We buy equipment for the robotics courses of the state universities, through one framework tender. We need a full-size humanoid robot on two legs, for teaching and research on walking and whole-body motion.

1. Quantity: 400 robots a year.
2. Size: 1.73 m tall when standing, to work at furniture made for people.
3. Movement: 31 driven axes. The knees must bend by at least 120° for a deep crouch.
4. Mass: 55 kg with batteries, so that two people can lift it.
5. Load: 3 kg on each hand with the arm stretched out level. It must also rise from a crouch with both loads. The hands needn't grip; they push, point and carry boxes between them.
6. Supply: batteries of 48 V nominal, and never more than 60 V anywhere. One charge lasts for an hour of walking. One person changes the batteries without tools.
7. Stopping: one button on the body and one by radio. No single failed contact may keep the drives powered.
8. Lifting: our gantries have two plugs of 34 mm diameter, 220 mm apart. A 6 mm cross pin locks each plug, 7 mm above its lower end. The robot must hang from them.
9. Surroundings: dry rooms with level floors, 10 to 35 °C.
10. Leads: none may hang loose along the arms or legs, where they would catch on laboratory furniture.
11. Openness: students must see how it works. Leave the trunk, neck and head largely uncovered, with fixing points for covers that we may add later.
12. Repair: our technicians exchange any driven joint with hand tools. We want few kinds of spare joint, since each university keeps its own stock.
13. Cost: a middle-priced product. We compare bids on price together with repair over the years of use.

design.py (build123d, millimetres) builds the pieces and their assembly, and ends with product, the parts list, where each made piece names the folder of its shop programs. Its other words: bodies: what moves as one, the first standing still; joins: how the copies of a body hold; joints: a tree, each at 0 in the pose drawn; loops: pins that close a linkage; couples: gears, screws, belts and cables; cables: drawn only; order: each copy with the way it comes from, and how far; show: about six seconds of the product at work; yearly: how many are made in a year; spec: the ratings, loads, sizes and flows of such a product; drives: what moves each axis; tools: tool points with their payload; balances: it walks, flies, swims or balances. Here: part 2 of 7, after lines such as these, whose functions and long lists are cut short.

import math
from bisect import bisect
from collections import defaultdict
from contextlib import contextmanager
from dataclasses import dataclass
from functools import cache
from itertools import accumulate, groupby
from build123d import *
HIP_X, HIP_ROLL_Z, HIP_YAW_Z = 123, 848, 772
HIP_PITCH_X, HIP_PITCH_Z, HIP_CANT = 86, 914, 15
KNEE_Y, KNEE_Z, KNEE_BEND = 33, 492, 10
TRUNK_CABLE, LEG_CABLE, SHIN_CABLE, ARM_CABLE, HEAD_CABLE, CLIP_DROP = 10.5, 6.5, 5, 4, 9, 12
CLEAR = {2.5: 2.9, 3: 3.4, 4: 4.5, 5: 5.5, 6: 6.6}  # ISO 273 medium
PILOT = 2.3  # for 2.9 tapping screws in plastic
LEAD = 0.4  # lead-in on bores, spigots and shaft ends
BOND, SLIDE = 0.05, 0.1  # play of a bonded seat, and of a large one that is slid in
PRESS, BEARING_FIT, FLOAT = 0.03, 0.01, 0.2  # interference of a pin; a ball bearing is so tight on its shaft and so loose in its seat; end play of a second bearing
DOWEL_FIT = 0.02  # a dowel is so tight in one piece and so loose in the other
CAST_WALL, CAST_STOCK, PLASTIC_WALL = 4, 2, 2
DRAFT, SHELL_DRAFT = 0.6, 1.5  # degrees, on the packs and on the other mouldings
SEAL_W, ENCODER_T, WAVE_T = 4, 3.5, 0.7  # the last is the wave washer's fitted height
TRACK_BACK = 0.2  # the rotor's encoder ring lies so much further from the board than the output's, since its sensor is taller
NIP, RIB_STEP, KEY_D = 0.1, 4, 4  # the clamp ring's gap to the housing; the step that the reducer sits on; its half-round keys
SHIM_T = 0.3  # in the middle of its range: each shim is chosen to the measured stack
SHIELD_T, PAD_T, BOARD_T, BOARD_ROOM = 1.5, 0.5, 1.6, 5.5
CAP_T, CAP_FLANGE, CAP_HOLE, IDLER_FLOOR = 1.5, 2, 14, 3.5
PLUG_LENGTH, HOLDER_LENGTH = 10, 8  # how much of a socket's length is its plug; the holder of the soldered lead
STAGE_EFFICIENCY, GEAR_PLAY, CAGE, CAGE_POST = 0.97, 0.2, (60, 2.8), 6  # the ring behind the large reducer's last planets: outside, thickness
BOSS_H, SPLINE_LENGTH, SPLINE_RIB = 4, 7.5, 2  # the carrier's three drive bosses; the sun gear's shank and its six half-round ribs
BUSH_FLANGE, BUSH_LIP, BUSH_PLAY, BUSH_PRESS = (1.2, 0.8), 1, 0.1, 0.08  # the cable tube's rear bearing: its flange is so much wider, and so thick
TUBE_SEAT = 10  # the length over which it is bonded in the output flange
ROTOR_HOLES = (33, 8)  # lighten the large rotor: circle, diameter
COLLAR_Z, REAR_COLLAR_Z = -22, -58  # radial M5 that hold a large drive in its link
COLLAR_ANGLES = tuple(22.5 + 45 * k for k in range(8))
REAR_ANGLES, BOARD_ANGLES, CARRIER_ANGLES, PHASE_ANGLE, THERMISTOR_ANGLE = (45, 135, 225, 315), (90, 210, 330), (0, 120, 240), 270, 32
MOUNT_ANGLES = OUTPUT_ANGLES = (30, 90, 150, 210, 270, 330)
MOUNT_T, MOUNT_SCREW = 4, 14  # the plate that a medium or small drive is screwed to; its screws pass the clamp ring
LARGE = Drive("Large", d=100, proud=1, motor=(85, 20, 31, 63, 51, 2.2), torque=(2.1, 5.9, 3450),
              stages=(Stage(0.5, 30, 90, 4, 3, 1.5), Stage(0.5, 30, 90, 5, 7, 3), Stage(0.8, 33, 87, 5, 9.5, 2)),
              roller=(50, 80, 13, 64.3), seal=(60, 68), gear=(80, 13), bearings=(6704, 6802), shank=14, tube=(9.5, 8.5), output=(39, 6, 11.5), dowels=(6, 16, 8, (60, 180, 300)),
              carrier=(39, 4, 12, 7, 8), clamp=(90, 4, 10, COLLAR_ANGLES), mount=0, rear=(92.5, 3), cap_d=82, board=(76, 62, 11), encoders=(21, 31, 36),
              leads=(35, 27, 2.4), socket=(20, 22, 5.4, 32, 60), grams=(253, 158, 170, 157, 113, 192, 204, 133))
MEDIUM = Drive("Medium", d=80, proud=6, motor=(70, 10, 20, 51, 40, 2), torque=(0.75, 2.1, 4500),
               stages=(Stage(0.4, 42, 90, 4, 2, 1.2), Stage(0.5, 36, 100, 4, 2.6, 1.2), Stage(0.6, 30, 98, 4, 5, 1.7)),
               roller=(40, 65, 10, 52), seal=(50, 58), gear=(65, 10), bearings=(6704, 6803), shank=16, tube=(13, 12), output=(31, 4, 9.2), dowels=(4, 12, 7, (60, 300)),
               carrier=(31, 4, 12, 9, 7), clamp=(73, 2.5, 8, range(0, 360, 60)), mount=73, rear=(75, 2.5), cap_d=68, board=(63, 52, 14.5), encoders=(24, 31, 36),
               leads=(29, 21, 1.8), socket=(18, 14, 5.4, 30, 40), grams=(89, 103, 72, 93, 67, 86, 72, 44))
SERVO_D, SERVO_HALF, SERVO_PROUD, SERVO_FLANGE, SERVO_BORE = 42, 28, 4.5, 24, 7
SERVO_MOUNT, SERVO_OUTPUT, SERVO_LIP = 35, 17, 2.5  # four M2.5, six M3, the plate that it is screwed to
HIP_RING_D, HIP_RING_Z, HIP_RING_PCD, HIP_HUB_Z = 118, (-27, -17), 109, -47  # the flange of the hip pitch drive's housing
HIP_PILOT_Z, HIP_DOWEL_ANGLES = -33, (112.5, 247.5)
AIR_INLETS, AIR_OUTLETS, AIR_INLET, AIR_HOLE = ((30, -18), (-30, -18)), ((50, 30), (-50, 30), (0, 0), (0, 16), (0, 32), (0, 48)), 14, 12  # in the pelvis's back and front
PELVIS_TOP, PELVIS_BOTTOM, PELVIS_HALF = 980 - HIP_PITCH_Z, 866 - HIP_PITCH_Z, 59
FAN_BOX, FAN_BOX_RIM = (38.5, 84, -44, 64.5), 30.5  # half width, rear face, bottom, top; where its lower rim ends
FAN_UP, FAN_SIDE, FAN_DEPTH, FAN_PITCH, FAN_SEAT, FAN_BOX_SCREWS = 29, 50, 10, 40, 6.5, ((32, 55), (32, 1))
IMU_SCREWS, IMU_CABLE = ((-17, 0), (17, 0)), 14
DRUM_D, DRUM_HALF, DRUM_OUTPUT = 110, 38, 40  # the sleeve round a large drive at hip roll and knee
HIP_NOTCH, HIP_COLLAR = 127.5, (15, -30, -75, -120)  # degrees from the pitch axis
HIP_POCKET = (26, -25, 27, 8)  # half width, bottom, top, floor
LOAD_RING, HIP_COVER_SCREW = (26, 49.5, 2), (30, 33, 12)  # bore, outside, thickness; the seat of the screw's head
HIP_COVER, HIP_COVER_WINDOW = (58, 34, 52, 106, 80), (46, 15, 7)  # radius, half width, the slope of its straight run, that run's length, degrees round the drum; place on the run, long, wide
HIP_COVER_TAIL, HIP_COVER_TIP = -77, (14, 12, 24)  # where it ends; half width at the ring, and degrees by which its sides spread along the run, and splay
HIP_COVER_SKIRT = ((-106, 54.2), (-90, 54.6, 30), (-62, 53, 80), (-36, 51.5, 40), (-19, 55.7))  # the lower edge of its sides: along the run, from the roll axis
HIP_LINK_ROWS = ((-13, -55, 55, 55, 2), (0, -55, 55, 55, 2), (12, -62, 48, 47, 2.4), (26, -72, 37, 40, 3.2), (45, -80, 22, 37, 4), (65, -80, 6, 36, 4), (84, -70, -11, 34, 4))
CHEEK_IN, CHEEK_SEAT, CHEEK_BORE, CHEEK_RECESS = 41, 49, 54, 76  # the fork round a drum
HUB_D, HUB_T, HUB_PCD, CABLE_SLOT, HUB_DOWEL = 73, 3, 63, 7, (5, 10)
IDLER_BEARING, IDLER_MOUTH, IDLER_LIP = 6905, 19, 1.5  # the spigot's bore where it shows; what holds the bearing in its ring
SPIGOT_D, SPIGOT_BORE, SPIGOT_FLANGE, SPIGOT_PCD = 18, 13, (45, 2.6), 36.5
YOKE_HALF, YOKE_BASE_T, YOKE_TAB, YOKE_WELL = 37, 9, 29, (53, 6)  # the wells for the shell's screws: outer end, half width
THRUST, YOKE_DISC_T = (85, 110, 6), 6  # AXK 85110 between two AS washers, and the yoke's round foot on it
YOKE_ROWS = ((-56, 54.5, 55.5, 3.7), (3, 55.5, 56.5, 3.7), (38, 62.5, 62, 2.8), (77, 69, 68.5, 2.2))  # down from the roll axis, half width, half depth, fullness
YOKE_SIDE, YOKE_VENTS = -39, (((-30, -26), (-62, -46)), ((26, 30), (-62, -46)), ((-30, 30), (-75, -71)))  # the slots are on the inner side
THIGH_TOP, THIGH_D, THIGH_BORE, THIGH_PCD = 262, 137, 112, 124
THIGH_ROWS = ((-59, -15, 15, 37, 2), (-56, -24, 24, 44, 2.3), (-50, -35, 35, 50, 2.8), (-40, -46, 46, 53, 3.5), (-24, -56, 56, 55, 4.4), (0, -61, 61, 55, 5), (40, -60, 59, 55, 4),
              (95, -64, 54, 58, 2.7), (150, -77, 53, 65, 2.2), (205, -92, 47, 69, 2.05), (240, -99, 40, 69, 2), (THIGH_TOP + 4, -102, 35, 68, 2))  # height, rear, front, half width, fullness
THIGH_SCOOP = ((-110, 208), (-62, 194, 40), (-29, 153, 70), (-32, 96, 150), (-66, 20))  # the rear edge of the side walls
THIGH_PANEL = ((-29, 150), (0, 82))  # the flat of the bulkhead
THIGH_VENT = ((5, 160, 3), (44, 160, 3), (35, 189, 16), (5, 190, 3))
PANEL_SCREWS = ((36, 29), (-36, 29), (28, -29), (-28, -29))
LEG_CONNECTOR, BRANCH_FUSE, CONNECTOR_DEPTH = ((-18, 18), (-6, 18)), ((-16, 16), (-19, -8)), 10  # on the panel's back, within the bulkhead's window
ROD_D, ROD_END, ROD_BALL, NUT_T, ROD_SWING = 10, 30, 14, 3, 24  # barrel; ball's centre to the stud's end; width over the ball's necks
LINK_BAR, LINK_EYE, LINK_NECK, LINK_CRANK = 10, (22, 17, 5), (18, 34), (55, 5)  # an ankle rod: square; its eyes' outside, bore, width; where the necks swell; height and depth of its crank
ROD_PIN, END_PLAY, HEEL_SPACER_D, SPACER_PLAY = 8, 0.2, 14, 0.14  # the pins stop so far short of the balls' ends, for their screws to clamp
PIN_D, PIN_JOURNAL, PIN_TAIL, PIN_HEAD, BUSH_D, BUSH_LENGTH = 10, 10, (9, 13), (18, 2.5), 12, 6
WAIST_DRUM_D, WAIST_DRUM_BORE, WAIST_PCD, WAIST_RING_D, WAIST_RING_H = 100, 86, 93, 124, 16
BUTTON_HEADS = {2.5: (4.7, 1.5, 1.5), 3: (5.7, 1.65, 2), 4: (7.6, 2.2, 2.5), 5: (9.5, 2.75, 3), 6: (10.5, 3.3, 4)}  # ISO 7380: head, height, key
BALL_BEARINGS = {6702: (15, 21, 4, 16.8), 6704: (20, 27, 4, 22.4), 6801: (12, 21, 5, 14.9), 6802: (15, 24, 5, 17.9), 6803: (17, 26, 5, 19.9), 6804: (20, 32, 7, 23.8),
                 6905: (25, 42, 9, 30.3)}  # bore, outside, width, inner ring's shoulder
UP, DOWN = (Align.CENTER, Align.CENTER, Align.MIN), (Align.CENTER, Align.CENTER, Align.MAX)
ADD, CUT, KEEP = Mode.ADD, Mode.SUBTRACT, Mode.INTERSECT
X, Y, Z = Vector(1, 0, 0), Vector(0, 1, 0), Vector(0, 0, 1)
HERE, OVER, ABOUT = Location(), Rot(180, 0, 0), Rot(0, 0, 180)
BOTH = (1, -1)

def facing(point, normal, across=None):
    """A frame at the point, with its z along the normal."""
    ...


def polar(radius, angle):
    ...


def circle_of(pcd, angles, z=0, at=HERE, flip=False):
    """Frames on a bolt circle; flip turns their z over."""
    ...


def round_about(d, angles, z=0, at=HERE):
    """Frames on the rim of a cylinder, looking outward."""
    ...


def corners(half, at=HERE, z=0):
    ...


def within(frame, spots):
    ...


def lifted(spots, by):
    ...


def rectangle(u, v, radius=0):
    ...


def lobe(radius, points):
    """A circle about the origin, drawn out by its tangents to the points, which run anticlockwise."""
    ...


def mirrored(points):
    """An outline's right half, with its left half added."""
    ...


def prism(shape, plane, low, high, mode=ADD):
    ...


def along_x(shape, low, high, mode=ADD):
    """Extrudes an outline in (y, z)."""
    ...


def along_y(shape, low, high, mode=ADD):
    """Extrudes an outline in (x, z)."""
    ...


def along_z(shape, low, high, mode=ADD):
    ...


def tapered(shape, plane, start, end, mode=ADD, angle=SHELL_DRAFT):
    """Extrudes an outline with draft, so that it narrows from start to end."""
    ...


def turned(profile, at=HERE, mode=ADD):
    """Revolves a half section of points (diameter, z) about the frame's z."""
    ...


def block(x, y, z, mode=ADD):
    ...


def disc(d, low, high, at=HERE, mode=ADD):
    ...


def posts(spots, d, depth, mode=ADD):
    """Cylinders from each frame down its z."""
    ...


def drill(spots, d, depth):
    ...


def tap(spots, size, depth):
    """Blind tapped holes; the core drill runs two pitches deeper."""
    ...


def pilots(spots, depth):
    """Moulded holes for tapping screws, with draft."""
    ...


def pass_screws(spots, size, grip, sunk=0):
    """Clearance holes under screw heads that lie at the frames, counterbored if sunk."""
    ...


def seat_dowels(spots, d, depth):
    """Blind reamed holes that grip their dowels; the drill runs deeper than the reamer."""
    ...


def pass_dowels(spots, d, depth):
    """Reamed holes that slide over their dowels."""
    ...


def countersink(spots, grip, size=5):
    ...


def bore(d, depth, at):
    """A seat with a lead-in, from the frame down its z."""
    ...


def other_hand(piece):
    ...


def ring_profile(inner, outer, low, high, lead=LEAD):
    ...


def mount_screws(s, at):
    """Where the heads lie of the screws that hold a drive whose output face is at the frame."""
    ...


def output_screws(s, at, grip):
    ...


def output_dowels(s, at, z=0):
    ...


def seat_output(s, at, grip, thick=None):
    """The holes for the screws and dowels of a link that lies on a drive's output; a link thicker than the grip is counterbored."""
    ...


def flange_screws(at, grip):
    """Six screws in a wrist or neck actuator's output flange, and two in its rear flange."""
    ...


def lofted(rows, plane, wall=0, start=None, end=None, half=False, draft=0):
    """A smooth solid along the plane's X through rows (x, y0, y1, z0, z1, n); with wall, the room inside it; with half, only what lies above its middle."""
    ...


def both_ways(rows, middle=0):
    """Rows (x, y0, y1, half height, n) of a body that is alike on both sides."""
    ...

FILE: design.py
def make_cable_clip():
    with BuildPart() as clip:  # about the cable
        along_y(lobe(HEAD_CABLE / 2 + 2, [(8, CLIP_DROP), (-8, CLIP_DROP)]), 0, 8)
        drill([facing((0, 8, 0), Y)], HEAD_CABLE, 8)
    return clip.part


def make_bush():
    with BuildPart() as bush:  # its flange lies on z = 0
        turned([(PIN_D, -BUSH_LENGTH), (BUSH_D - 0.6, -BUSH_LENGTH), (BUSH_D, 0.6 - BUSH_LENGTH), (BUSH_D, 0), (18, 0), (18, 1), (PIN_D + 0.8, 1), (PIN_D, 0.6)])
    return bush.part


def make_rod_end_eye():
    """The ball's centre is the origin, its bore runs along y and the stud points down."""
    with BuildPart() as eye:
        turned(ring_profile(6, 21, -3, 3, 0.8), Rot(90, 0, 0))
        turned([(0, -9), (6, -9), (6, 1 - ROD_END), (4.6, -ROD_END), (0, -ROD_END)])
        Sphere(7.45, mode=CUT)
    return eye.part


def make_spherical_ring():
    _, outer, wide = LINK_EYE
    with BuildPart() as ring:
        turned(ring_profile(6, outer, -wide / 2, wide / 2, 0.3))
        Sphere(7.45, mode=CUT)
    return ring.part


def make_rod_end_ball():
    with BuildPart() as ball:
        Sphere(7.4)
        block((-8, 8), (-8, 8), (-ROD_BALL / 2, ROD_BALL / 2), KEEP)
        for i in BOTH:  # the collars that the screw clamps
            turned([(0, i * 5), (9.4, i * 5), (9.4, i * 5.9), (12, i * 6.6), (12, i * ROD_BALL / 2), (0, i * ROD_BALL / 2)])
        disc(ROD_PIN, -ROD_BALL / 2, ROD_BALL / 2, mode=CUT)
    return ball.part


def make_fan_frame(side, depth, pitch):
    with BuildPart() as frame:  # the struts lie on z = 0
        along_z(rectangle((-side / 2, side / 2), (-side / 2, side / 2), 4), 0, depth)
        disc(side - 2.8, 0, depth, mode=CUT)
        disc(side / 2, 0, 2)
        with PolarLocations(side * 0.36, 3, 30):
            Box(side * 0.26, 2.5, 2, align=UP)
        drill(corners((pitch / 2, pitch / 2), z=depth), 3.4, depth)
    return frame.part


def make_fan_rotor(side, depth):
    with BuildPart() as rotor:
        disc(side / 2, 2, depth - 0.5)
        with Locations(*[Rot(0, 0, 360 * k / 7) * Pos(side * 0.33, 0, depth / 2 + 1) * Rot(30, 0, 0) for k in range(7)]):
            Box(side * 0.22, side * 0.22, 0.8)
    return rotor.part


# ================================================================ joint drives
def rear_screws(s, at=HERE):
    return circle_of(s.rear[0], REAR_ANGLES, s.cap_seat - CAP_FLANGE, at, flip=True)


def board_screws(s, hand):
    return circle_of(s.board[1], [hand * a for a in BOARD_ANGLES], s.board_z - BOARD_T, flip=True)


def carrier_screws(s, at=HERE):
    return circle_of(s.carrier[0], CARRIER_ANGLES, -s.carrier[3], at)


def clamp_screws(s):
    return circle_of(s.clamp[0], s.clamp[3], s.front - BUTTON_HEADS[s.clamp[1]][1] - 0.2)


def reducer_keys(s, z):
    return circle_of(s.gear[0], REAR_ANGLES, z)


def lead_holes(s, z, depth):
    """A hole for each phase lead straight over its pad, one for the thermistor's pair, and none of them near a screw."""
    drill(circle_of(2 * s.leads[0], s.phase_angles, z), s.leads[2] + 0.8, depth)
    drill(circle_of(2 * s.leads[0], [THERMISTOR_ANGLE], z), 3.4, depth)


def turn_housing(s, outside):
    """The reducer goes in from the front onto a rib, keyed in four grooves; the stator from behind. outside runs from the front to the waist's end."""
    stator, winding, gear, ledge = s.motor[0] + BOND, s.motor[0] - 2 * s.motor[5] + 0.6, s.gear[0], s.gear[0] - RIB_STEP + 0.4
    turned([(gear + 2 * LEAD, s.face), (s.body - 2 * LEAD, s.face), (s.body, s.face - LEAD), *outside, (s.body, s.back + LEAD), (s.body - 2 * LEAD, s.back),
            (stator + 2 * LEAD, s.back), (stator, s.back + LEAD), (stator, s.stack_front), (winding, s.stack_front), (winding, s.gear_back - 0.5),
            (ledge, s.gear_back - 0.5), (ledge, s.rib), (gear, s.rib), (gear, s.face - LEAD)])
    drill(reducer_keys(s, s.face), KEY_D + BOND, s.face - s.rib)
    tap(circle_of(s.clamp[0], s.clamp[3], s.face), s.clamp[1], s.clamp[2] - 1.5)
    tap(circle_of(s.rear[0], REAR_ANGLES, s.back, flip=True), s.rear[1], 7.5)


def waist(s, front, back):
    return [(s.body, front), (s.motor[0] + 4, front), (s.motor[0] + 4, back), (s.body, back)]


def make_drive_housing(s):
    with BuildPart() as housing:
        if s.mount:
            turn_housing(s, waist(s, -20, s.back + 10.5))
            tap(circle_of(s.mount, MOUNT_ANGLES, s.face), 3, 6.2)
        else:
            turn_housing(s, waist(s, COLLAR_Z - 7, REAR_COLLAR_Z + 5))
            drill(lifted(round_about(s.d, COLLAR_ANGLES, COLLAR_Z), 0.5), 5, 11.5)  # tapped through, into the reducer's seat
            drill(lifted(round_about(s.d, COLLAR_ANGLES, REAR_COLLAR_Z), 0.5), 5, 9)
    return housing.part


def make_clamp_ring(s):
    """It is centred on the output bearing's outer ring, and draws that and the reducer onto the housing's rib, through a shim that leaves it its nip. It holds the seal."""
    seal, roller, gear, low, ledge = s.seal[1], s.roller[1], s.gear[0] - BOND, s.gear_front + 0.3, s.roller_front + SHIM_T
    seat = [(gear, s.clamp_back), (gear, low + LEAD), (gear - 2 * LEAD, low), (roller + 2 * LEAD, low), (roller, low + LEAD)] if gear > roller else [(roller + 0.6, s.clamp_back), (roller, s.clamp_back + 0.3)]
    with BuildPart() as ring:
        turned([(seal + 2 * LEAD, s.front), (s.body - 2 * LEAD, s.front), (s.body, s.front - LEAD), (s.body, s.clamp_back), *seat, (roller, ledge), (seal, ledge), (seal, s.front - LEAD)])
        pass_screws(clamp_screws(s), s.clamp[1], SEAL_W, sunk=SEAL_W)
        if s.mount:
            pass_screws(circle_of(s.mount, MOUNT_ANGLES, s.front), 3, s.front - s.clamp_back)
    return ring.part


def make_shim(inner, outer):
    with BuildPart() as shim:
        disc(outer, 0, SHIM_T)
        disc(inner, 0, SHIM_T, mode=CUT)
    return shim.part


def shim_size(s):
    return s.seal[1] + 0.2, s.roller[1] - 0.2


def make_output_flange(s):
    """It sits in the crossed roller bearing's inner ring, which the reducer's carrier clamps from behind. The carrier's bosses drive it, and its dowels the link."""
    plug, rim, low, tube = s.roller[0] - 0.01, s.seal[0], s.gear_front + 0.1, s.tube[0] + BOND
    relief = s.carrier[0] - s.carrier[4] - 4
    inside = [(relief, low), (relief, -TUBE_SEAT), (tube, -TUBE_SEAT)] if relief > tube + 4 else [(tube, low)]
    with BuildPart() as flange:
        turned([(tube + 2 * LEAD, 0), (rim - 2, 0), (rim, -1), (rim, s.roller_front), (plug, s.roller_front), (plug, low + LEAD), (plug - 2 * LEAD, low), *inside, (tube, -LEAD)])
        tap(output_screws(s, HERE, 0), s.output[1], s.output[2])
        seat_dowels(output_dowels(s, HERE), s.dowels[0], s.dowels[2])
        pass_screws(carrier_screws(s), s.carrier[1], 20, sunk=s.carrier[3])
        for spot in circle_of(s.carrier[0], CARRIER_ANGLES, low, flip=True):
            bore(s.carrier[4], BOSS_H + 0.2, spot)
            drill([spot], s.carrier[4] - 0.2, BOSS_H + 1)  # room for the reamer's lead
    return flange.part


def hub_recess(s):
    """Where the hub is too short for the magnet ring, its rim reaches forward round the reducer's bearing boss: the rim's bore and front."""
    return (s.motor[4] - 7, s.gear_end - 1.8) if s.nose - s.bearing_z < 14 else None


def spline_ribs(s, z):
    return circle_of(s.shank, MOUNT_ANGLES, z)


def make_rotor_shaft(s):
    """A hollow shaft on two bearings. The magnet ring is bonded on its hub, and the sun gear's splined shank in its nose."""
    hub, front_seat, seat, socket = s.motor[4] - BOND, s.nose_d + BEARING_FIT, s.shaft + BEARING_FIT, s.shank + BOND
    front_shoulder, shoulder, floor = BALL_BEARINGS[s.bearings[0]][3] - 0.2, s.shaft + 2.4, s.tip - SPLINE_LENGTH
    web, rear, tail, recess = s.nose - 1, s.bearing_z + 5, s.encoder_z + 2, hub_recess(s)
    rim, front = ([(recess[0], web), recess], recess[1]) if recess else ([], web)
    with BuildPart() as shaft:
        turned([(s.hollow, floor), (socket, floor), (socket, s.tip - LEAD), (socket + 2 * LEAD, s.tip), (front_seat - 2 * LEAD, s.tip), (front_seat, s.tip - LEAD), (front_seat, s.nose),
                (front_shoulder, s.nose), (front_shoulder, web), *rim, (hub - 2 * LEAD, front), (hub, front - LEAD), (hub, rear + 1 + LEAD), (hub - 2 * LEAD, rear + 1),
                (shoulder, rear + 1), (shoulder, rear), (seat, rear), (seat, tail + LEAD), (seat - 2 * LEAD, tail), (s.hollow, tail)])
        drill(spline_ribs(s, s.tip), SPLINE_RIB + BOND, SPLINE_LENGTH)
        if s is LARGE:
            drill(circle_of(ROTOR_HOLES[0], MOUNT_ANGLES, web), ROTOR_HOLES[1], web - rear)
    return shaft.part


def make_end_shield(s):
    """Piloted in the housing, it carries the rear rotor bearing in a hub. Its back centres the cap and takes the driver board's heat. Both pilots are H7/g6."""
    outer, pilot, floor, top = BALL_BEARINGS[s.bearing][1] + BEARING_FIT, s.motor[0] + BOND / 2, s.back + 2, s.bearing_z + 5
    hub, dome, plate, low, roof = outer + 3.5, s.recess + 2.8, s.cap_d - 2 * CAP_T - BOND / 2, s.board_z + PAD_T, s.encoder_z + ENCODER_T - 0.2
    with BuildPart() as shield:
        turned([(outer + 2 * LEAD, top), (hub, top), (hub, floor + 1.8), (dome, floor + 1.8), (dome, floor), (pilot - 0.6, floor), (pilot, floor - 0.3), (pilot, s.back), (s.body, s.back),
                (s.body, s.cap_seat), (plate, s.cap_seat), (plate, low + 0.3), (plate - 0.6, low), (s.recess, low), (s.recess, roof), (outer - 4.5, roof),
                (outer - 4.5, s.bearing_z - WAVE_T), (outer, s.bearing_z - WAVE_T), (outer, top - LEAD)])
        drill(circle_of(s.rear[0], REAR_ANGLES, s.back), CLEAR[s.rear[1]], SHIELD_T)
        drill(circle_of(s.board[1], BOARD_ANGLES, floor), 2.5, floor - low)
        lead_holes(s, floor, floor - low)
    return shield.part


def make_thermal_pad(s):
    """It insulates the board from the end shield, and passes its heat."""
    with BuildPart() as pad:
        disc(s.board[0] + 0.6, 0, PAD_T)
        disc(s.recess - 0.2, 0, PAD_T, mode=CUT)
        drill(circle_of(s.board[1], BOARD_ANGLES, PAD_T), 2.7, PAD_T)
        lead_holes(s, PAD_T, PAD_T)
    return pad.part


def make_drive_cap(s, idler=False):
    """The cover over the driver board, with a notch at which the plug is pulled. At hip roll and knee its floor is thicker, and the idler spigot is piloted in it and screwed to it."""
    face, inner, half = s.cap_seat, s.cap_d - 2 * CAP_T, s.socket[1] / 2 + 2
    end, hole = (s.end + CAP_T - IDLER_FLOOR, SPIGOT_D) if idler else (s.end, CAP_HOLE)
    with BuildPart() as cap:
        turned([(inner, face - 0.2), (inner + 0.4, face), (s.body, face), (s.body, face - CAP_FLANGE), (s.cap_d, face - CAP_FLANGE), (s.cap_d, end + 1), (s.cap_d - 2, end),
                (hole + 2 * LEAD, end), (hole, end + LEAD), (hole, s.end + CAP_T), (inner, s.end + CAP_T)])
        pass_screws(rear_screws(s), s.rear[1], CAP_FLANGE)
        along_z(rectangle((s.socket[3] - PLUG_LENGTH, s.d), (-half, half), 3.5), end, face - CAP_FLANGE, CUT)
        if idler:
            drill(circle_of(SPIGOT_PCD, MOUNT_ANGLES, s.end + CAP_T), 3, IDLER_FLOOR)
    return cap.part


def make_driver_board(s):
    with BuildPart() as board:
        disc(s.board[0], 0, BOARD_T)
        drill([Pos(0, 0, BOARD_T)], s.board[2], BOARD_T)
        drill(circle_of(s.board[1], [-a for a in BOARD_ANGLES], BOARD_T), 2.7, BOARD_T)  # it is fitted face down
        drill(circle_of(2 * s.leads[0], [-a for a in s.phase_angles], BOARD_T), s.leads[2], BOARD_T)
    return board.part


def make_drive_socket(s):
    long, wide, high, *_ = s.socket
    with BuildPart() as socket:  # the bevelled corner keys the plug
        along_x([(-wide / 2, 0), (wide / 2, 0), (wide / 2, high - 1.5), (wide / 2 - 1.5, high), (-wide / 2, high)], -long / 2, long / 2)
    return socket.part


def make_lead_holder(s):
    """The crimped cores of the lead through the cable tube end in it, and it grips their insulation."""
    _, wide, high, *_ = s.socket
    with BuildPart() as holder:
        block((-HOLDER_LENGTH / 2, HOLDER_LENGTH / 2), (-wide / 2, wide / 2), (0, high))
    return holder.part


def make_cable_tube(s):
    """It lines the cable's way through the drive and turns the output's encoder ring. It is bonded in the flange, and its rear end runs in the cable bush."""
    with BuildPart() as tube:
        disc(s.tube[0], s.tube_end, -0.5)
        disc(s.tube[1], s.tube_end, -0.5, mode=CUT)
    return tube.part


def make_cable_bush(s):
    """Pressed into the driver board, whose back is z = 0, it keeps the output's encoder ring centred on its sensor. The lead bends over its lip, and not over the tube."""
    (wider, thick), body, journal, mouth = BUSH_FLANGE, s.board[2] + BUSH_PRESS, s.tube[0] + BUSH_PLAY + BUSH_PRESS, -BOARD_T - BUSH_LIP
    with BuildPart() as bush:  # its thin wall passes the whole press on to the bore, which is turned so much larger
        turned([(journal + 0.6, thick), (s.board[2] + wider, thick), (s.board[2] + wider, 0), (body, 0), (body, mouth + 0.3), (body - 0.6, mouth),
                (s.tube[1], mouth, 0.7), (s.tube[1], -BOARD_T), (journal, -BOARD_T), (journal, thick - 0.3)])
    return bush.part


def make_stator_stack(s):
    with BuildPart() as stack:
        turned(ring_profile(s.motor[3], s.motor[0], s.stack_back, s.stack_front, 0.3))
    return stack.part


def make_stator_windings(s):
    outer, inner = s.motor[0] - 2 * s.motor[5], s.motor[3] + 2.6
    with BuildPart() as windings:
        for low in (s.stack_front, s.stack_back - s.overhang):
            turned(ring_profile(inner, outer, low, low + s.overhang, 1))
    return windings.part


def make_magnet_ring(s):
    with BuildPart() as rotor:
        turned(ring_profile(s.motor[4], s.motor[3] - 1.2, s.stack_back - 2, s.stack_front + 2, 0.2))
    return rotor.part


def make_roller_ring(s, outer):
    inside, outside, width, circle = s.roller
    low, high, mid, vee = s.gear_front, s.roller_front, s.gear_front + width / 2, 0.26 * width
    track, seat, lead = (circle + 0.5, outside, -0.8) if outer else (circle - 0.5, inside, 0.8)
    with BuildPart() as ring:
        turned([(seat, low + 0.4), (seat + lead, low), (track, low), (track, mid - vee), (track + 2 * vee, mid), (track, mid + vee), (track, high), (seat + lead, high), (seat, high - 0.4)])
    return ring.part


def stage_floors(s):
    """Each stage with the height at which its gears' room begins."""
    return list(zip(s.stages, accumulate((g.width + g.plate for g in s.stages), initial=s.gear_end)))


def planet_angles(g, shift=0):
    return [60 + 360 * (k + shift) / g.planets for k in range(g.planets)]


def planets(g, floor):
    posts(circle_of((g.ring_d + g.sun_d) / 2, planet_angles(g), floor + g.width), (g.ring_d - g.sun_d) / 2 - 0.6, g.width - GEAR_PLAY)


def make_reducer_case(s):
    """The three ring gears, which step down into windings and rotor, and the seat of the front rotor bearing."""
    outer, foot = BALL_BEARINGS[s.bearings[0]][1] + BEARING_FIT, s.gear_end - 1.3
    lip = min(s.stages[-1].ring_d, s.roller[1] - 5)
    with BuildPart() as case:
        for d, low in ((s.gear[0] - BOND, s.rib), (s.gear[0] - RIB_STEP, s.gear_back - 0.5), (s.motor[3] + 1.6, max(s.stack_front + 2.6, foot)), (s.motor[4] - 0.8, foot), (outer + 4, s.nose)):
            disc(d, low, s.gear_front)
        posts(reducer_keys(s, s.gear_front), KEY_D, s.gear_front - s.rib)
        for g, floor in stage_floors(s):
            disc(g.ring_d, floor, s.gear_front - 0.4, mode=CUT)
        disc(lip, s.gear_front - 0.4, s.gear_front, mode=CUT)
        if s is LARGE:
            disc(CAGE[0] + 0.6, floor - CAGE[1] - GEAR_PLAY, floor, mode=CUT)
        disc(outer - 2, s.nose, s.gear_end, mode=CUT)
        bore(outer, BALL_BEARINGS[s.bearings[0]][2], Pos(0, 0, s.nose) * OVER)
    return case.part


def make_reducer_carrier(s):
    """In the large reducer a ring on posts holds the planets' pins at their other end."""
    g, floor = stage_floors(s)[-1]
    low, bosses = s.gear_front - g.plate, circle_of(s.carrier[0], CARRIER_ANGLES, s.gear_front + BOSS_H)
    with BuildPart() as carrier:
        disc(s.roller[3] - 3, low, s.gear_front)
        disc(g.ring_d - 4, low, s.gear_front - 0.6)
        planets(g, floor)
        if s is LARGE:
            disc(CAGE[0], floor - CAGE[1], floor)
            disc(s.stages[-2].ring_d - 3.4, floor - CAGE[1], floor, mode=CUT)
            posts(circle_of(CAGE[0] - CAGE_POST - 0.4, planet_angles(g, 0.5), low), CAGE_POST, g.width)
            posts(circle_of((g.ring_d + g.sun_d) / 2, planet_angles(g), low), CAGE_POST, g.width)
        posts(bosses, s.carrier[4] - 0.02, BOSS_H)
        disc(s.hollow, low, s.gear_front, mode=CUT)
        drill(bosses, s.carrier[1], s.carrier_thread)
    return carrier.part


def make_reducer_sun(s):
    """The first sun gear, with its shank in the rotor shaft."""
    end = s.tip - SPLINE_LENGTH
    with BuildPart() as gear:
        turned([(0, s.gear_end), (s.shank, s.gear_end), (s.shank, end + LEAD), (s.shank - 2 * LEAD, end), (0, end)])
        posts(spline_ribs(s, s.tip), SPLINE_RIB, SPLINE_LENGTH - LEAD)
        for g, floor in stage_floors(s):
            disc(g.sun_d, floor, floor + g.width - GEAR_PLAY * (g is s.stages[-1]))
            if g is not s.stages[-1]:
                disc(g.ring_d - 4, floor + g.width, floor + g.width + g.plate - GEAR_PLAY)
                disc(g.sun_d - 1, floor, floor + g.width + g.plate)
                planets(g, floor)
        disc(s.hollow, end, s.gear_front, mode=CUT)
    return gear.part


def make_lip_seal(s):
    inner, outer = s.seal
    with BuildPart() as seal:
        turned([(outer, s.front - 0.3), (outer, s.roller_front), (outer - 2, s.roller_front), (outer - 2, s.front - 1.5), (inner + 2.5, s.front - 1.5),
                (inner + 1.5, s.roller_front + 0.5), (inner, s.roller_front + 1), (inner + 1.5, s.front - 0.3)])
    return seal.part


def make_rotor_encoder(s):
    """A steel bell, which screens the output's ring inside it. Its own ring has many poles, so that its field dies away before the other sensor."""
    seat, low, (_, inner, outer) = s.shaft + BOND, s.encoder_z, s.encoders
    with BuildPart() as ring:
        turned([(seat, low + 2), (seat, low + ENCODER_T), (s.shaft + 3, low + ENCODER_T), (s.shaft + 3, low + 2.8), (outer, low + 2.8), (outer, low + TRACK_BACK), (inner, low + TRACK_BACK), (inner, low + 2)])
    return ring.part


def make_output_encoder(s):
    with BuildPart() as ring:
        turned(ring_profile(s.tube[0] + BOND, s.encoders[0], s.encoder_z, s.encoder_z + 1.5, 0.1))
    return ring.part


def make_servo_case():
    face = SERVO_HALF - SERVO_PROUD
    with BuildPart() as case:
        turned(ring_profile(12, SERVO_D, -face, face, 0.6))
        drill(circle_of(SERVO_MOUNT, REAR_ANGLES, face), 2.5, 6)
    return case.part


def make_servo_output():
    inner = SERVO_HALF - SERVO_PROUD + 0.2
    with BuildPart() as output:
        half = [(11.8, inner), (SERVO_FLANGE, inner), (SERVO_FLANGE, SERVO_HALF - 0.8), (SERVO_FLANGE - 1.6, SERVO_HALF), (SERVO_BORE, SERVO_HALF)]
        turned([*half, *((d, -z) for d, z in half[::-1])])
        drill(sum(flange_screws(HERE, 0), []), 3, SERVO_HALF - inner)
    return output.part


# ================================================================ pelvis and hips
# The pelvis lies about the point between the hip pitch outputs; the hip link about its output, with x along the pitch axis.
HIP_LINK = Pos(HIP_PITCH_X, 0, 0) * Rot(0, HIP_CANT, 0)
PITCH_OUTPUT = facing((0, 0, 0), X, Z)
PITCH_DRIVE = HIP_LINK * PITCH_OUTPUT
ROLL_AXIS = (HIP_LINK.inverse() * Pos(HIP_X, 0, HIP_ROLL_Z - HIP_PITCH_Z)).position
ROLL_DRIVE = facing(ROLL_AXIS + DRUM_OUTPUT * Y, Y, X.rotate(Axis.Y, -HIP_NOTCH))
HIP_RING_SCREWS = circle_of(HIP_RING_PCD, range(0, 360, 45), HIP_RING_Z[1])
HIP_RING_DOWELS = circle_of(HIP_RING_PCD, HIP_DOWEL_ANGLES, HIP_RING_Z[0])
HIP_RING_HOLES = round_about(HIP_RING_D, (22.5, 67.5, 157.5, 202.5, 292.5, 337.5), COLLAR_Z)
HIP_LINK_COLLAR = round_about(DRUM_D, [HIP_NOTCH - a for a in HIP_COLLAR], COLLAR_Z, ROLL_DRIVE)
WAIST_SCREWS = circle_of(WAIST_PCD, REAR_ANGLES)
BOX_SCREWS = [facing((i * x, -PELVIS_HALF - 20, z), -Y) for x, z in FAN_BOX_SCREWS for i in BOTH]
PELVIS_FAN = facing((0, FAN_SEAT - FAN_BOX[1], FAN_UP), Y, X)
IMU_SPOTS = [Pos(x, y, PELVIS_BOTTOM) * OVER for x, y in IMU_SCREWS]


PELVIS_MIDDLE = (PITCH_DRIVE * Pos(0, 0, HIP_RING_Z[0])).position.Z
PELVIS_OUTLINE = mirrored([(22, PELVIS_BOTTOM, 20), (PELVIS_HALF, PELVIS_MIDDLE - 28, 45), (PELVIS_HALF, PELVIS_TOP, 8)])


def make_pelvis():
    """The fan's air passes the three drives' caps and the hip motors' waists, and leaves at the front."""
    with BuildSketch() as shoulder:  # cut away above each hip ring
        Rectangle(90, 140, align=(Align.MIN, Align.CENTER))
        Circle(HIP_RING_D / 2 + 0.5, mode=CUT)
    with BuildPart() as pelvis:
        along_x(PELVIS_OUTLINE, -80, 80)
        for frame in (PITCH_DRIVE, ABOUT * PITCH_DRIVE):
            disc(300, HIP_RING_Z[0], 50, frame, CUT)
            prism(shoulder.sketch, Plane(frame), HIP_RING_Z[0], HIP_HUB_Z, CUT)
            bore(LARGE.d, HIP_RING_Z[0] - LARGE.back + 8.5, frame * Pos(0, 0, HIP_RING_Z[0]))
            disc(LARGE.cap_d + 4, HIP_RING_Z[0], -100, frame, CUT)
            tap(within(frame, lifted(HIP_RING_SCREWS, HIP_RING_Z[0] - HIP_RING_Z[1])), 4, 11.2)
            seat_dowels(within(frame, HIP_RING_DOWELS), MEDIUM.dowels[0], MEDIUM.dowels[2])
        for way, spots, d in ((-1, AIR_INLETS, AIR_INLET), (1, AIR_OUTLETS, AIR_HOLE)):
            drill([facing((x, way * PELVIS_HALF, z), way * Y) for x, z in spots], d, 40)
        disc(78, PELVIS_MIDDLE + 10, PELVIS_TOP, mode=CUT)  # way for cables and air
        drill([facing((0, -PELVIS_HALF, FAN_UP), -Y)], 44, PELVIS_HALF)
        tap(within(Pos(0, 0, PELVIS_TOP), WAIST_SCREWS), 4, 9.6)
        tap(lifted(BOX_SCREWS, -20), 3, 6)
        tap(IMU_SPOTS, 3, 6)
        drill([Pos(0, IMU_CABLE, PELVIS_BOTTOM) * OVER], 8, 40)
    return pelvis.part


def make_hip_housing():
    """A large drive's housing with a flange. It is piloted in the pelvis just behind the flange and again at its rear end."""
    s, (low, top) = LARGE, HIP_RING_Z
    with BuildPart() as housing:
        turn_housing(s, [(s.body, top), (HIP_RING_D - 1, top), (HIP_RING_D, top - 0.5), (HIP_RING_D, low), (s.body, low), *waist(s, HIP_PILOT_Z, REAR_COLLAR_Z + 5)])
        pass_screws(HIP_RING_SCREWS, 4, top - low)
        pass_dowels(lifted(HIP_RING_DOWELS, top - low), MEDIUM.dowels[0], top - low)
        drill(lifted(HIP_RING_HOLES, 0.5), 5.5, 5.5)  # for the assembly stand's pins
    return housing.part

def fan_box_body(wall=0):
    """The box's outside, or the room so far inside it."""
    half, rear, bottom, top = FAN_BOX
    with BuildPart() as body:
        tapered(rectangle((wall - half, half - wall), (bottom + wall, top - wall), 3 - wall), Plane.XZ, FAN_BOX_RIM - wall, rear, angle=1)
        along_x([(0, top), (wall - rear, top), (wall - rear, wall - 6), (6 + wall - rear, wall - 7, 1 + wall), (6 + wall - rear, wall / 2 - 24, 5 - wall), (1.3 * wall - PELVIS_HALF - 3, bottom), (0, bottom)], -half, half, KEEP)
        if wall:
            fillet(body.edges().group_by(Axis.Y)[0], 0.8)
    return body.part


def pelvis_flank():
    """The fan box's rim lies on it all round."""
    with BuildPart() as flank:
        along_x([(y, z + 40 * (z == PELVIS_TOP), *r) for y, z, *r in PELVIS_OUTLINE], -80, 80)
    return flank.part


def fan_box_holes():
    """The fan's throat and the screws' holes, which open toward the rear."""
    with BuildPart() as holes:
        for spot in BOX_SCREWS:
            turned([(0, -21), (CLEAR[3], -21), (CLEAR[3] + 0.4, 0), (6.2, 0), (6.4, 6), (0, 6)], spot)
        turned([(0, 0), (FAN_SIDE - 3.2, 0), (FAN_SIDE - 2.8, -FAN_SEAT), (0, -FAN_SEAT)], PELVIS_FAN)
    return holes.part


def make_fan_box():
    with BuildPart() as room:
        add(fan_box_body(PLASTIC_WALL))
        for spot in BOX_SCREWS:
            turned([(0, -21), (9, -21), (9.6, 5), (0, 5)], spot, CUT)
        for angle in REAR_ANGLES:  # the fan's bosses, run into its ring
            tapered(rectangle((FAN_SIDE / 2 - 6, FAN_PITCH / math.sqrt(2) + 3), (-3, 3), 2.9), Plane(PELVIS_FAN * Rot(0, 0, angle)), 0, -FAN_SEAT, CUT, -SHELL_DRAFT)
        turned([(0, 0), (FAN_SIDE, 0), (FAN_SIDE + 0.4, -FAN_SEAT), (0, -FAN_SEAT)], PELVIS_FAN, CUT)
    with BuildPart() as box:
        add(fan_box_body())
        for hollow in (room.part, pelvis_flank(), fan_box_holes()):
            add(hollow, mode=CUT)
        pilots(corners((FAN_PITCH / 2, FAN_PITCH / 2), PELVIS_FAN), FAN_SEAT)
    return box.part


def make_inertial_unit():
    with BuildPart() as unit:
        along_z(rectangle((-22, 22), (-20, 20), 4), PELVIS_BOTTOM - 12, PELVIS_BOTTOM)
        pass_screws(lifted(IMU_SPOTS, 5), 3, 5, sunk=7)
    return unit.part


def draft_end(at):
    """Slopes the end of a casting both ways from the parting, which is the frame's XZ plane."""
    prism([(-100, -2.6), (0, 0), (100, -2.6), (100, 20), (-100, 20)], Plane(at * Plane.YZ.location), -200, 200, CUT)


HIP_CABLE_WAY = rectangle((42, 66), (-4.5, 4.5), 4.4)  # to the roll drive's cap
HIP_COVER_SPOT = facing(HIP_COVER_SCREW, Y)  # at the front


@cache
def hip_link_casting():
    roll, end = facing(ROLL_AXIS, Y), DRUM_HALF + CAST_STOCK
    with BuildPart() as casting:
        add(lofted(both_ways(HIP_LINK_ROWS), "out", draft=1.5))
        turned([(0, -end), (DRUM_D - 1, -end), (DRUM_D + 1, 0), (DRUM_D - 1, end), (0, end)], roll)
        turned([(0, -60), (LARGE.d - 3, -60), (LARGE.d - 7, 0), (LARGE.d - 3, 60), (0, 60)], roll, CUT)
        draft_end(facing((HIP_LINK_ROWS[0][0] + 0.5, 0, 0), -X, Z))
    return casting.part


def make_right_hip_link():
    half, bottom, top, floor = HIP_POCKET
    roll = facing(ROLL_AXIS, Y)
    with BuildPart() as link:
        add(hip_link_casting())
        for i in BOTH:
            disc(DRUM_D + 4, i * DRUM_HALF, i * 70, roll, CUT)
        disc(LARGE.d, -50, 50, roll, CUT)
        disc(DRUM_D + 10, -20, -9, PITCH_OUTPUT, CUT)
        disc(LARGE.d + 2, -9, 0, PITCH_OUTPUT, CUT)
        along_x(rectangle((-half, half), (bottom, top), 10.2), floor, 120, CUT)
        seat_output(LARGE, PITCH_OUTPUT, floor)
        disc(12, 0, floor, PITCH_OUTPUT, CUT)
        drill(lifted([HIP_COVER_SPOT], 12), 14, 12)
        pass_screws([HIP_COVER_SPOT], 3, HIP_COVER_SCREW[1] - half)
        prism(HIP_CABLE_WAY, Plane(ROLL_DRIVE), -DRUM_OUTPUT - 60, -DRUM_OUTPUT - half + 3, CUT)
        countersink(HIP_LINK_COLLAR, 6)
    return link.part


def make_left_hip_link():
    return other_hand(make_right_hip_link())


def make_load_ring():
    """It spreads the six screws' load over the cast link's floor."""
    inner, outer, thick = LOAD_RING
    with BuildPart() as ring:
        disc(outer, 0, thick)
        disc(inner, 0, thick, mode=CUT)
        pass_screws(output_screws(LARGE, HERE, thick), 6, thick)
    return ring.part


HIP_COVER_RUN = Pos(ROLL_AXIS) * Rot(0, 90 - HIP_COVER[2], 0)  # x runs down the link's back
HIP_COVER_SPOTS = [facing((HIP_COVER_SCREW[0], i * HIP_POCKET[0], HIP_COVER_SCREW[2]), i * Y) for i in BOTH]


def hip_cover_side(radius, run, wrap, points=()):
    """What lies under a straight run and an arc round the drum, in the run's (x, z); points take the place of the straight."""
    end = polar(radius, 90 - wrap)
    with BuildSketch() as side:
        with BuildLine():
            CenterArc((0, 0), radius, 90 - wrap, wrap)
            Polyline((0, radius), *(p[:2] for p in points[::-1]), (-run, points[0][1] if points else radius), (-run, 0), (0, 0), end)
        make_face()
        for x, z, r in (p for p in points if len(p) > 2):
            fillet(side.vertices().sort_by_distance((x, z, 0))[0], r)
    return side.sketch.face()


def hip_cover_body(wall=0):
    """The cover's outside, or the room so far inside it."""
    (radius, half, _, run, wrap), (tip, spread, splay) = HIP_COVER, HIP_COVER_TIP
    with BuildPart() as body:
        prism(hip_cover_side(radius - wall, run + wall, wrap + wall), Plane(HIP_COVER_RUN * Plane.XZ.location), -half, half)
        tapered(rectangle((wall - half, half - wall), (-120, 120)), Plane.YZ, -40, 115, KEEP, DRAFT)
        for i in BOTH:
            prism(rectangle((-60, 200), (-60, 60)), Plane(HIP_COVER_RUN * Pos(-run, i * tip, radius) * Rot(0, 0, i * spread) * Rot(i * (splay - 90), 0, 0)), -wall, 40, CUT)
        top = lambda edge: all(abs(cover_height(edge @ t) - radius + wall) < 0.01 for t in (0, 0.5, 1)) and abs(edge.center().Y) > tip / 2
        fillet(body.edges().filter_by(top), 3 - wall)
    return body.part


def cover_height(point):
    """How far a point of the cover lies from the roll axis, or over the run's root."""
    x, _, z = (HIP_COVER_RUN.inverse() * Pos(point)).position
    return math.hypot(max(x, 0), z)


def hip_cover_hem():
    """What lies under the edge of the cover's sides."""
    _, half, _, run, wrap = HIP_COVER
    with BuildPart() as hem:
        prism(hip_cover_side(HIP_COVER_SKIRT[-1][1], run + 1, wrap + 1, HIP_COVER_SKIRT), Plane(HIP_COVER_RUN * Plane.XZ.location), -half - 5, half + 5)
    return hem.part


def hip_cover_window():
    along, long, wide = HIP_COVER_WINDOW
    with BuildPart() as window:
        prism(rectangle((-along - long / 2, long / 2 - along), (-wide / 2, wide / 2), wide / 2 - 0.1), Plane(HIP_COVER_RUN), HIP_COVER[0] - PLASTIC_WALL, HIP_COVER[0])
    return window.part


def hip_cover_moulding():
    """It runs in one sweep from the pitch ring down the link's back and round the drum. Its two lugs stand in the link's pocket."""
    (x, _, z), side = HIP_COVER_SCREW, HIP_POCKET[0] - 0.1
    with BuildPart() as lugs:
        for i in BOTH:
            tapered(rectangle(sorted((i * side, i * (side - 6.8))), (z - 3.3, z + 3.3), 1), Plane.YZ, x + 34, x - 4, angle=DRAFT)
        add(hip_cover_body(PLASTIC_WALL / 2), mode=KEEP)
    with BuildPart() as cover:
        add(hip_cover_body())
        add([hip_cover_body(PLASTIC_WALL), hip_cover_hem(), hip_cover_window()], mode=CUT)
        block((0, 120), (-40, 40), (HIP_COVER_TAIL, -120), CUT)
        add(lugs.part)
    return cover.part


def make_hip_cover():
    """Both lugs are drilled, so that it serves either hip."""
    with BuildPart() as cover:
        add(hip_cover_moulding())
        drill(HIP_COVER_SPOTS, PILOT, 8)
    return cover.part


# A fork holds its drum by a hub on the output and an idler ring opposite; both lie about the drum's middle, with z outward and the cable slot along x.
HUB_SCREWS = circle_of(HUB_PCD, MOUNT_ANGLES, CHEEK_SEAT + HUB_T)
HUB_DOWELS = circle_of(HUB_PCD, LARGE.dowels[3], CHEEK_SEAT)
HUB_GRIP = 6
IDLER_Z = 42.5  # inner face of the idler bearing


def hub_profile(inner):
    top, plug = CHEEK_SEAT + HUB_T, CHEEK_BORE - SLIDE
    return [(plug - 2 * LEAD, inner), (plug, inner + LEAD), (plug, CHEEK_SEAT), (HUB_D, CHEEK_SEAT), (HUB_D, top - LEAD), (HUB_D - 2 * LEAD, top)]


def seat_hub(frame, dowels=True):
    """A cheek's bore and threads, and the holes that grip the hub's dowels."""
    bore(CHEEK_BORE, 9, frame * Pos(0, 0, CHEEK_SEAT))
    drill(lifted(within(frame, HUB_SCREWS), -HUB_T), 5, CHEEK_SEAT - CHEEK_IN)
    if dowels:
        drill(within(frame, HUB_DOWELS), HUB_DOWEL[0] - DOWEL_FIT, CHEEK_SEAT - CHEEK_IN)


def make_output_hub():
    top = CHEEK_SEAT + HUB_T
    with BuildPart() as hub:
        turned([(14, DRUM_OUTPUT), *hub_profile(DRUM_OUTPUT), (14, top)])
        pass_screws(HUB_SCREWS, 5, HUB_T)
        pass_dowels(lifted(HUB_DOWELS, HUB_T), HUB_DOWEL[0], HUB_T)
        seat_output(LARGE, Pos(0, 0, DRUM_OUTPUT), HUB_GRIP, top - DRUM_OUTPUT)
        along_z(rectangle((0, CHEEK_BORE / 2 + 3.5), (-CABLE_SLOT / 2, CABLE_SLOT / 2), 3.2), DRUM_OUTPUT, top, CUT)
    return hub.part


def make_idler_ring():
    """The bearing is pressed into it, up to the lip."""
    _, outer, width, _ = BALL_BEARINGS[IDLER_BEARING]
    seat, top, floor = outer - BEARING_FIT, CHEEK_SEAT + HUB_T, IDLER_Z + width
    with BuildPart() as ring:
        turned([(seat, IDLER_Z + LEAD), (seat + 2 * LEAD, IDLER_Z), *hub_profile(IDLER_Z), (outer + 6, top), (outer + 4, floor + IDLER_LIP), (outer - 3, floor + IDLER_LIP), (outer - 3, floor), (seat, floor)])
        pass_screws(HUB_SCREWS, 5, HUB_T)
    return ring.part


CAP_FACE = -(DRUM_OUTPUT + LARGE.end + CAP_T - IDLER_FLOOR)
SPIGOT_SCREWS = circle_of(SPIGOT_PCD, MOUNT_ANGLES, CAP_FACE + SPIGOT_FLANGE[1])


def make_idler_spigot():
    """Once the drum lies in its fork, it passes the cheek's bore and is screwed to the idler cap. The bearing floats on it."""
    (inner, _, width, _), (flange, thick) = BALL_BEARINGS[IDLER_BEARING], SPIGOT_FLANGE
    seat, pilot, low, face, tip = inner - BEARING_FIT, SPIGOT_D - BEARING_FIT, CAP_FACE - IDLER_FLOOR + FLOAT, CAP_FACE + thick, IDLER_Z + width + 1
    with BuildPart() as spigot:
        turned([(SPIGOT_BORE, low), (pilot - 2 * LEAD, low), (pilot, low + LEAD), (pilot, CAP_FACE), (flange, CAP_FACE), (flange, face), (seat, face), (seat, tip - LEAD), (seat - 2 * LEAD, tip),
                (IDLER_MOUTH + 2 * LEAD, tip), (IDLER_MOUTH, tip - LEAD), (IDLER_MOUTH, face), (SPIGOT_BORE, face)])
        countersink(SPIGOT_SCREWS, thick, 3)
    return spigot.part


# The yoke lies about the roll axis.
YOKE_FLOOR = HIP_YAW_Z - HIP_ROLL_Z
YOKE_HUB = facing((0, 0, 0), Y, -Z)
YAW_OUTPUT = facing((0, 0, YOKE_FLOOR), Z, Y)
YOKE_TABS = [Pos(i * YOKE_TAB, 0, YOKE_FLOOR + YOKE_BASE_T + 3) for i in BOTH]


def make_hip_yoke():
    floor = YOKE_FLOOR + YOKE_BASE_T
    with BuildSketch() as foot:
        Circle(THRUST[1] / 2)
        Rectangle(2 * YOKE_HALF + 2, 2 * CHEEK_SEAT)
        fillet([v for v in foot.vertices() if abs(math.hypot(v.X, v.Y) - THRUST[1] / 2) < 0.01 and abs(v.Y) > 1], 10.5)
    with BuildPart() as yoke:
        along_y(lobe(YOKE_HALF + 1, [(-YOKE_HALF - 1, YOKE_FLOOR), (YOKE_HALF + 1, YOKE_FLOOR)]), -CHEEK_SEAT, CHEEK_SEAT)
        along_x(rectangle((-CHEEK_IN, CHEEK_IN), (floor, 60), 8.5), -50, 50, CUT)
        along_z(foot.sketch.face(), YOKE_FLOOR, YOKE_FLOOR + YOKE_DISC_T)
        seat_hub(YOKE_HUB)
        seat_hub(ABOUT * YOKE_HUB, dowels=False)
        along_y(rectangle((-4.5, 4.5), (floor, -20), 4.4), 30, CHEEK_SEAT, CUT)  # cable way
        seat_output(MEDIUM, YAW_OUTPUT, YOKE_BASE_T - 3, YOKE_BASE_T)
        disc(16, 0, YOKE_BASE_T, YAW_OUTPUT, CUT)
        tap(lifted(YOKE_TABS, -3), 3, 6.5)
    return yoke.part


def yoke_body(wall=0):
    """The shell's outside, or the room so far inside it: two ears, and a ledge on each side of the drum."""
    rows, inner = tuple((x, -a, a, -b, b, n) for x, a, b, n in YOKE_ROWS), DRUM_OUTPUT + 0.3
    with BuildPart() as body:
        add(lofted(rows, "down, across", wall, (55, "z")))
        along_x(mirrored([(inner - wall / 2, YOKE_SIDE - wall, 4 * (not wall)), (inner + 1.3 - wall / 2, 80)]), -90, 90, CUT)
        if wall:
            fillet(body.edges().filter_by(GeomType.BSPLINE).filter_by_position(Axis.Z, YOKE_SIDE - wall - 0.01, YOKE_SIDE - wall + 0.01), 1.2)
    return body.part


def yoke_wells(wall=0):
    """The hollows of the two wells that hang from the ledges, or their walls' outside."""
    (end, half), floor = YOKE_WELL, YOKE_FLOOR + YOKE_BASE_T + 3 * (not wall)
    with BuildPart() as wells:
        for i in BOTH:
            tapered(rectangle(sorted((i * (YOKE_TAB - 6 - 8 * (not wall)), i * (end + wall))), (-half - wall, half + wall), 2 + wall), Plane.XY, YOKE_SIDE, floor)
    return wells.part


def yoke_drum_room():
    """Clear of the drum and its cover."""
    with BuildPart() as room:
        disc(2 * HIP_COVER[0] + 5, -DRUM_OUTPUT - 0.3, DRUM_OUTPUT + 0.3, YOKE_HUB)
    return room.part


def yoke_window(way):
    with BuildPart() as window:
        turned([(0, 45), (CHEEK_RECESS - 0.4, 45), (CHEEK_RECESS + 1.6, 95), (0, 95)], facing((0, 0, 0), way * Y))
    return window.part


def yoke_vents():
    with BuildPart() as vents:
        for y, z in YOKE_VENTS:
            along_x(rectangle(y, z, 1.4), -95, -56.5)
    return vents.part


def make_yoke_shell():
    with BuildPart() as room:
        add(yoke_body(PLASTIC_WALL))
        add(yoke_wells(PLASTIC_WALL), mode=CUT)
    with BuildPart() as shell:
        add(yoke_body())
        for hollow in (room.part, yoke_wells(), yoke_drum_room(), yoke_window(1), yoke_window(-1), yoke_vents()):
            add(hollow, mode=CUT)
        pass_screws(YOKE_TABS, 3, 3)
    return shell.part


# ================================================================ thigh and shin, both about the knee axis
THIGH_DRIVE = Pos(0, -KNEE_Y, HIP_YAW_Z - KNEE_Z) * Rot(0, 0, 90)
THIGH_RING_LOW = KNEE_Z + THIGH_TOP - HIP_YAW_Z
THIGH_SCREWS = circle_of(THIGH_PCD, range(0, 360, 60), -7)
KNEE_HUB = facing((0, 0, 0), X, Z)
PANEL_SLOPE = Vector(0, *THIGH_PANEL[0]) - Vector(0, *THIGH_PANEL[1])
PANEL = facing(Vector(0, *THIGH_PANEL[1]) + PANEL_SLOPE / 2, X.cross(PANEL_SLOPE), X)
PANEL_SPOTS = [Pos(x, y, 2) for x, y in PANEL_SCREWS]


def make_thigh_ring():
    """The needle bearing in its groove takes the body's weight, and with the drive's own bearing the leg's tilting moment.
    The shim under it is chosen to the measured depth below the output's face, so that the yoke preloads the two bearings by 0.02."""
    (inner, outer, _), high, top, under = THRUST, THRUST[2] + SHIM_T, MEDIUM.front + MOUNT_T, MEDIUM.front - 6
    with BuildPart() as ring:
        turned([(MEDIUM.seal[0] + 2, top), (inner - 0.2, top), (inner - 0.2, -high), (outer + 0.4, -high), (outer + 0.4, -0.3), (outer + 4, -0.3), (outer + 4, top),
                (THIGH_D - 3, top), (THIGH_D, top - 1.5), (THIGH_D, THIGH_RING_LOW + 0.6), (THIGH_D - 1.2, THIGH_RING_LOW), (THIGH_BORE + 1.9, THIGH_RING_LOW),
                (THIGH_BORE + 1.9, THIGH_RING_LOW - 2), (THIGH_BORE - 3, THIGH_RING_LOW - 2), (THIGH_BORE - 3, under), (MEDIUM.d + 2 * LEAD, under), (MEDIUM.d, under + LEAD),
                (MEDIUM.d, MEDIUM.front), (MEDIUM.seal[0] + 2, MEDIUM.front)])
        pass_screws(mount_screws(MEDIUM, HERE), 3, MOUNT_T)
        pass_screws(THIGH_SCREWS, 4, 12, sunk=5)
    return ring.part


@cache
def thigh_pattern():
    with BuildPart() as pattern:
        add(lofted(both_ways(THIGH_ROWS), "up", draft=1.5))
        draft_end(facing((0, 0, THIGH_ROWS[-1][0] - 0.2), Z, Y))
        draft_end(facing((0, 0, THIGH_ROWS[0][0] + 0.2), -Z, Y))
    return pattern.part


@cache
def thigh_core():
    """The hollow, the fork's gap and the scoop that takes the calf when the knee folds."""
    (upper_y, upper_z), (lower_y, lower_z) = THIGH_PANEL
    bulkhead = [(-115, 195), (-45, 160), (upper_y - 3, upper_z + 7), (upper_y, upper_z), (lower_y, lower_z), (lower_y + 8, lower_z - 20), (lower_y + 13, lower_z - 18),
                (lower_y + 5, lower_z + 2), (upper_y + 5, upper_z + 4), (-38, 177), (-61, 198), (-115, 216)]
    with BuildPart() as core:
        add(lofted(both_ways(THIGH_ROWS[5:]), "up", CAST_WALL))
        along_x(bulkhead, -80, 80, CUT)
        along_x(mirrored([(80, -10), (80, 28), (24, 47)]), -80, 80, CUT)  # solid cheeks
        turned([(THIGH_BORE, 20), (THIGH_BORE, THIGH_RING_LOW - 13), (THIGH_D, THIGH_RING_LOW - 28), (170, THIGH_RING_LOW - 28), (170, 20)], THIGH_DRIVE, CUT)  # top flange
        along_x([(-75, -70), (75, -70), (75, 30), (48, 30), (30, 52), (-20, 52), (-40, 100), (-75, 100)], -CHEEK_IN, CHEEK_IN)
        along_x([*THIGH_SCOOP, (-110, 20)], -80, 80)
        block((-CHEEK_SEAT + 2, CHEEK_SEAT - 2), (-4, 4), (0, 50))  # cable grooves
        disc(CHEEK_BORE - 6, -60, 60, KNEE_HUB)
        for i in BOTH:
            along_y([(i * x, *rest) for x, *rest in THIGH_VENT], -80, -20)
        prism(rectangle((-22, 22), (-22, 22), 6), Plane(PANEL), -8, 2)
    return core.part


def make_thigh():
    with BuildPart() as thigh:
        add(thigh_pattern())
        add(thigh_core(), mode=CUT)
        disc(170, THIGH_RING_LOW, 0, THIGH_DRIVE, CUT)
        disc(THIGH_BORE + 2, THIGH_RING_LOW - 3, 0, THIGH_DRIVE, CUT)
        tap(within(THIGH_DRIVE, lifted(THIGH_SCREWS, THIGH_RING_LOW + 7)), 4, 10.5)
        for frame in (KNEE_HUB, ABOUT * KNEE_HUB):
            disc(CHEEK_RECESS, CHEEK_SEAT, 70, frame, CUT)
            seat_hub(frame)
        drill(within(PANEL, PANEL_SPOTS), 3, 9)
    return thigh.part


def make_thigh_panel():
    with BuildPart() as panel:
        along_z(mirrored([(33, -34, 3), (42, 34, 3)]), 0, 2)
        along_x([(-14, 2), (12, 2), (12, 7, 1), (8, 7, 2)], -13, 13)  # hood over the leg connector
        along_x([(-10, 0), (13, 0), (13, 5), (8, 5), (-10, 1)], -11, 11, CUT)
        pass_screws(PANEL_SPOTS, 3, 2)
    return panel.part


def make_leg_connector():
    """Behind the thigh panel: here the lead from the hip meets the knee's, and the hip yaw drive's branches off. All three plugs point into the thigh's hollow."""
    with BuildPart() as connector:
        along_z(rectangle(*LEG_CONNECTOR, 2), -CONNECTOR_DEPTH, 0)
    return connector.part


def make_branch_fuse():
    """It guards the hip yaw drive's thinner lead."""
    (low, top) = BRANCH_FUSE[1]
    with BuildPart() as holder:
        along_z(rectangle(*BRANCH_FUSE, 2), -CONNECTOR_DEPTH, 0)
        block((-5.5, 5.5), ((low + top) / 2 - 1.9, (low + top) / 2 + 1.9), (-CONNECTOR_DEPTH - 8, -CONNECTOR_DEPTH))  # the blade fuse
    return holder.part


KNEE_DRIVE = facing((DRUM_OUTPUT, 0, 0), X, -Z)
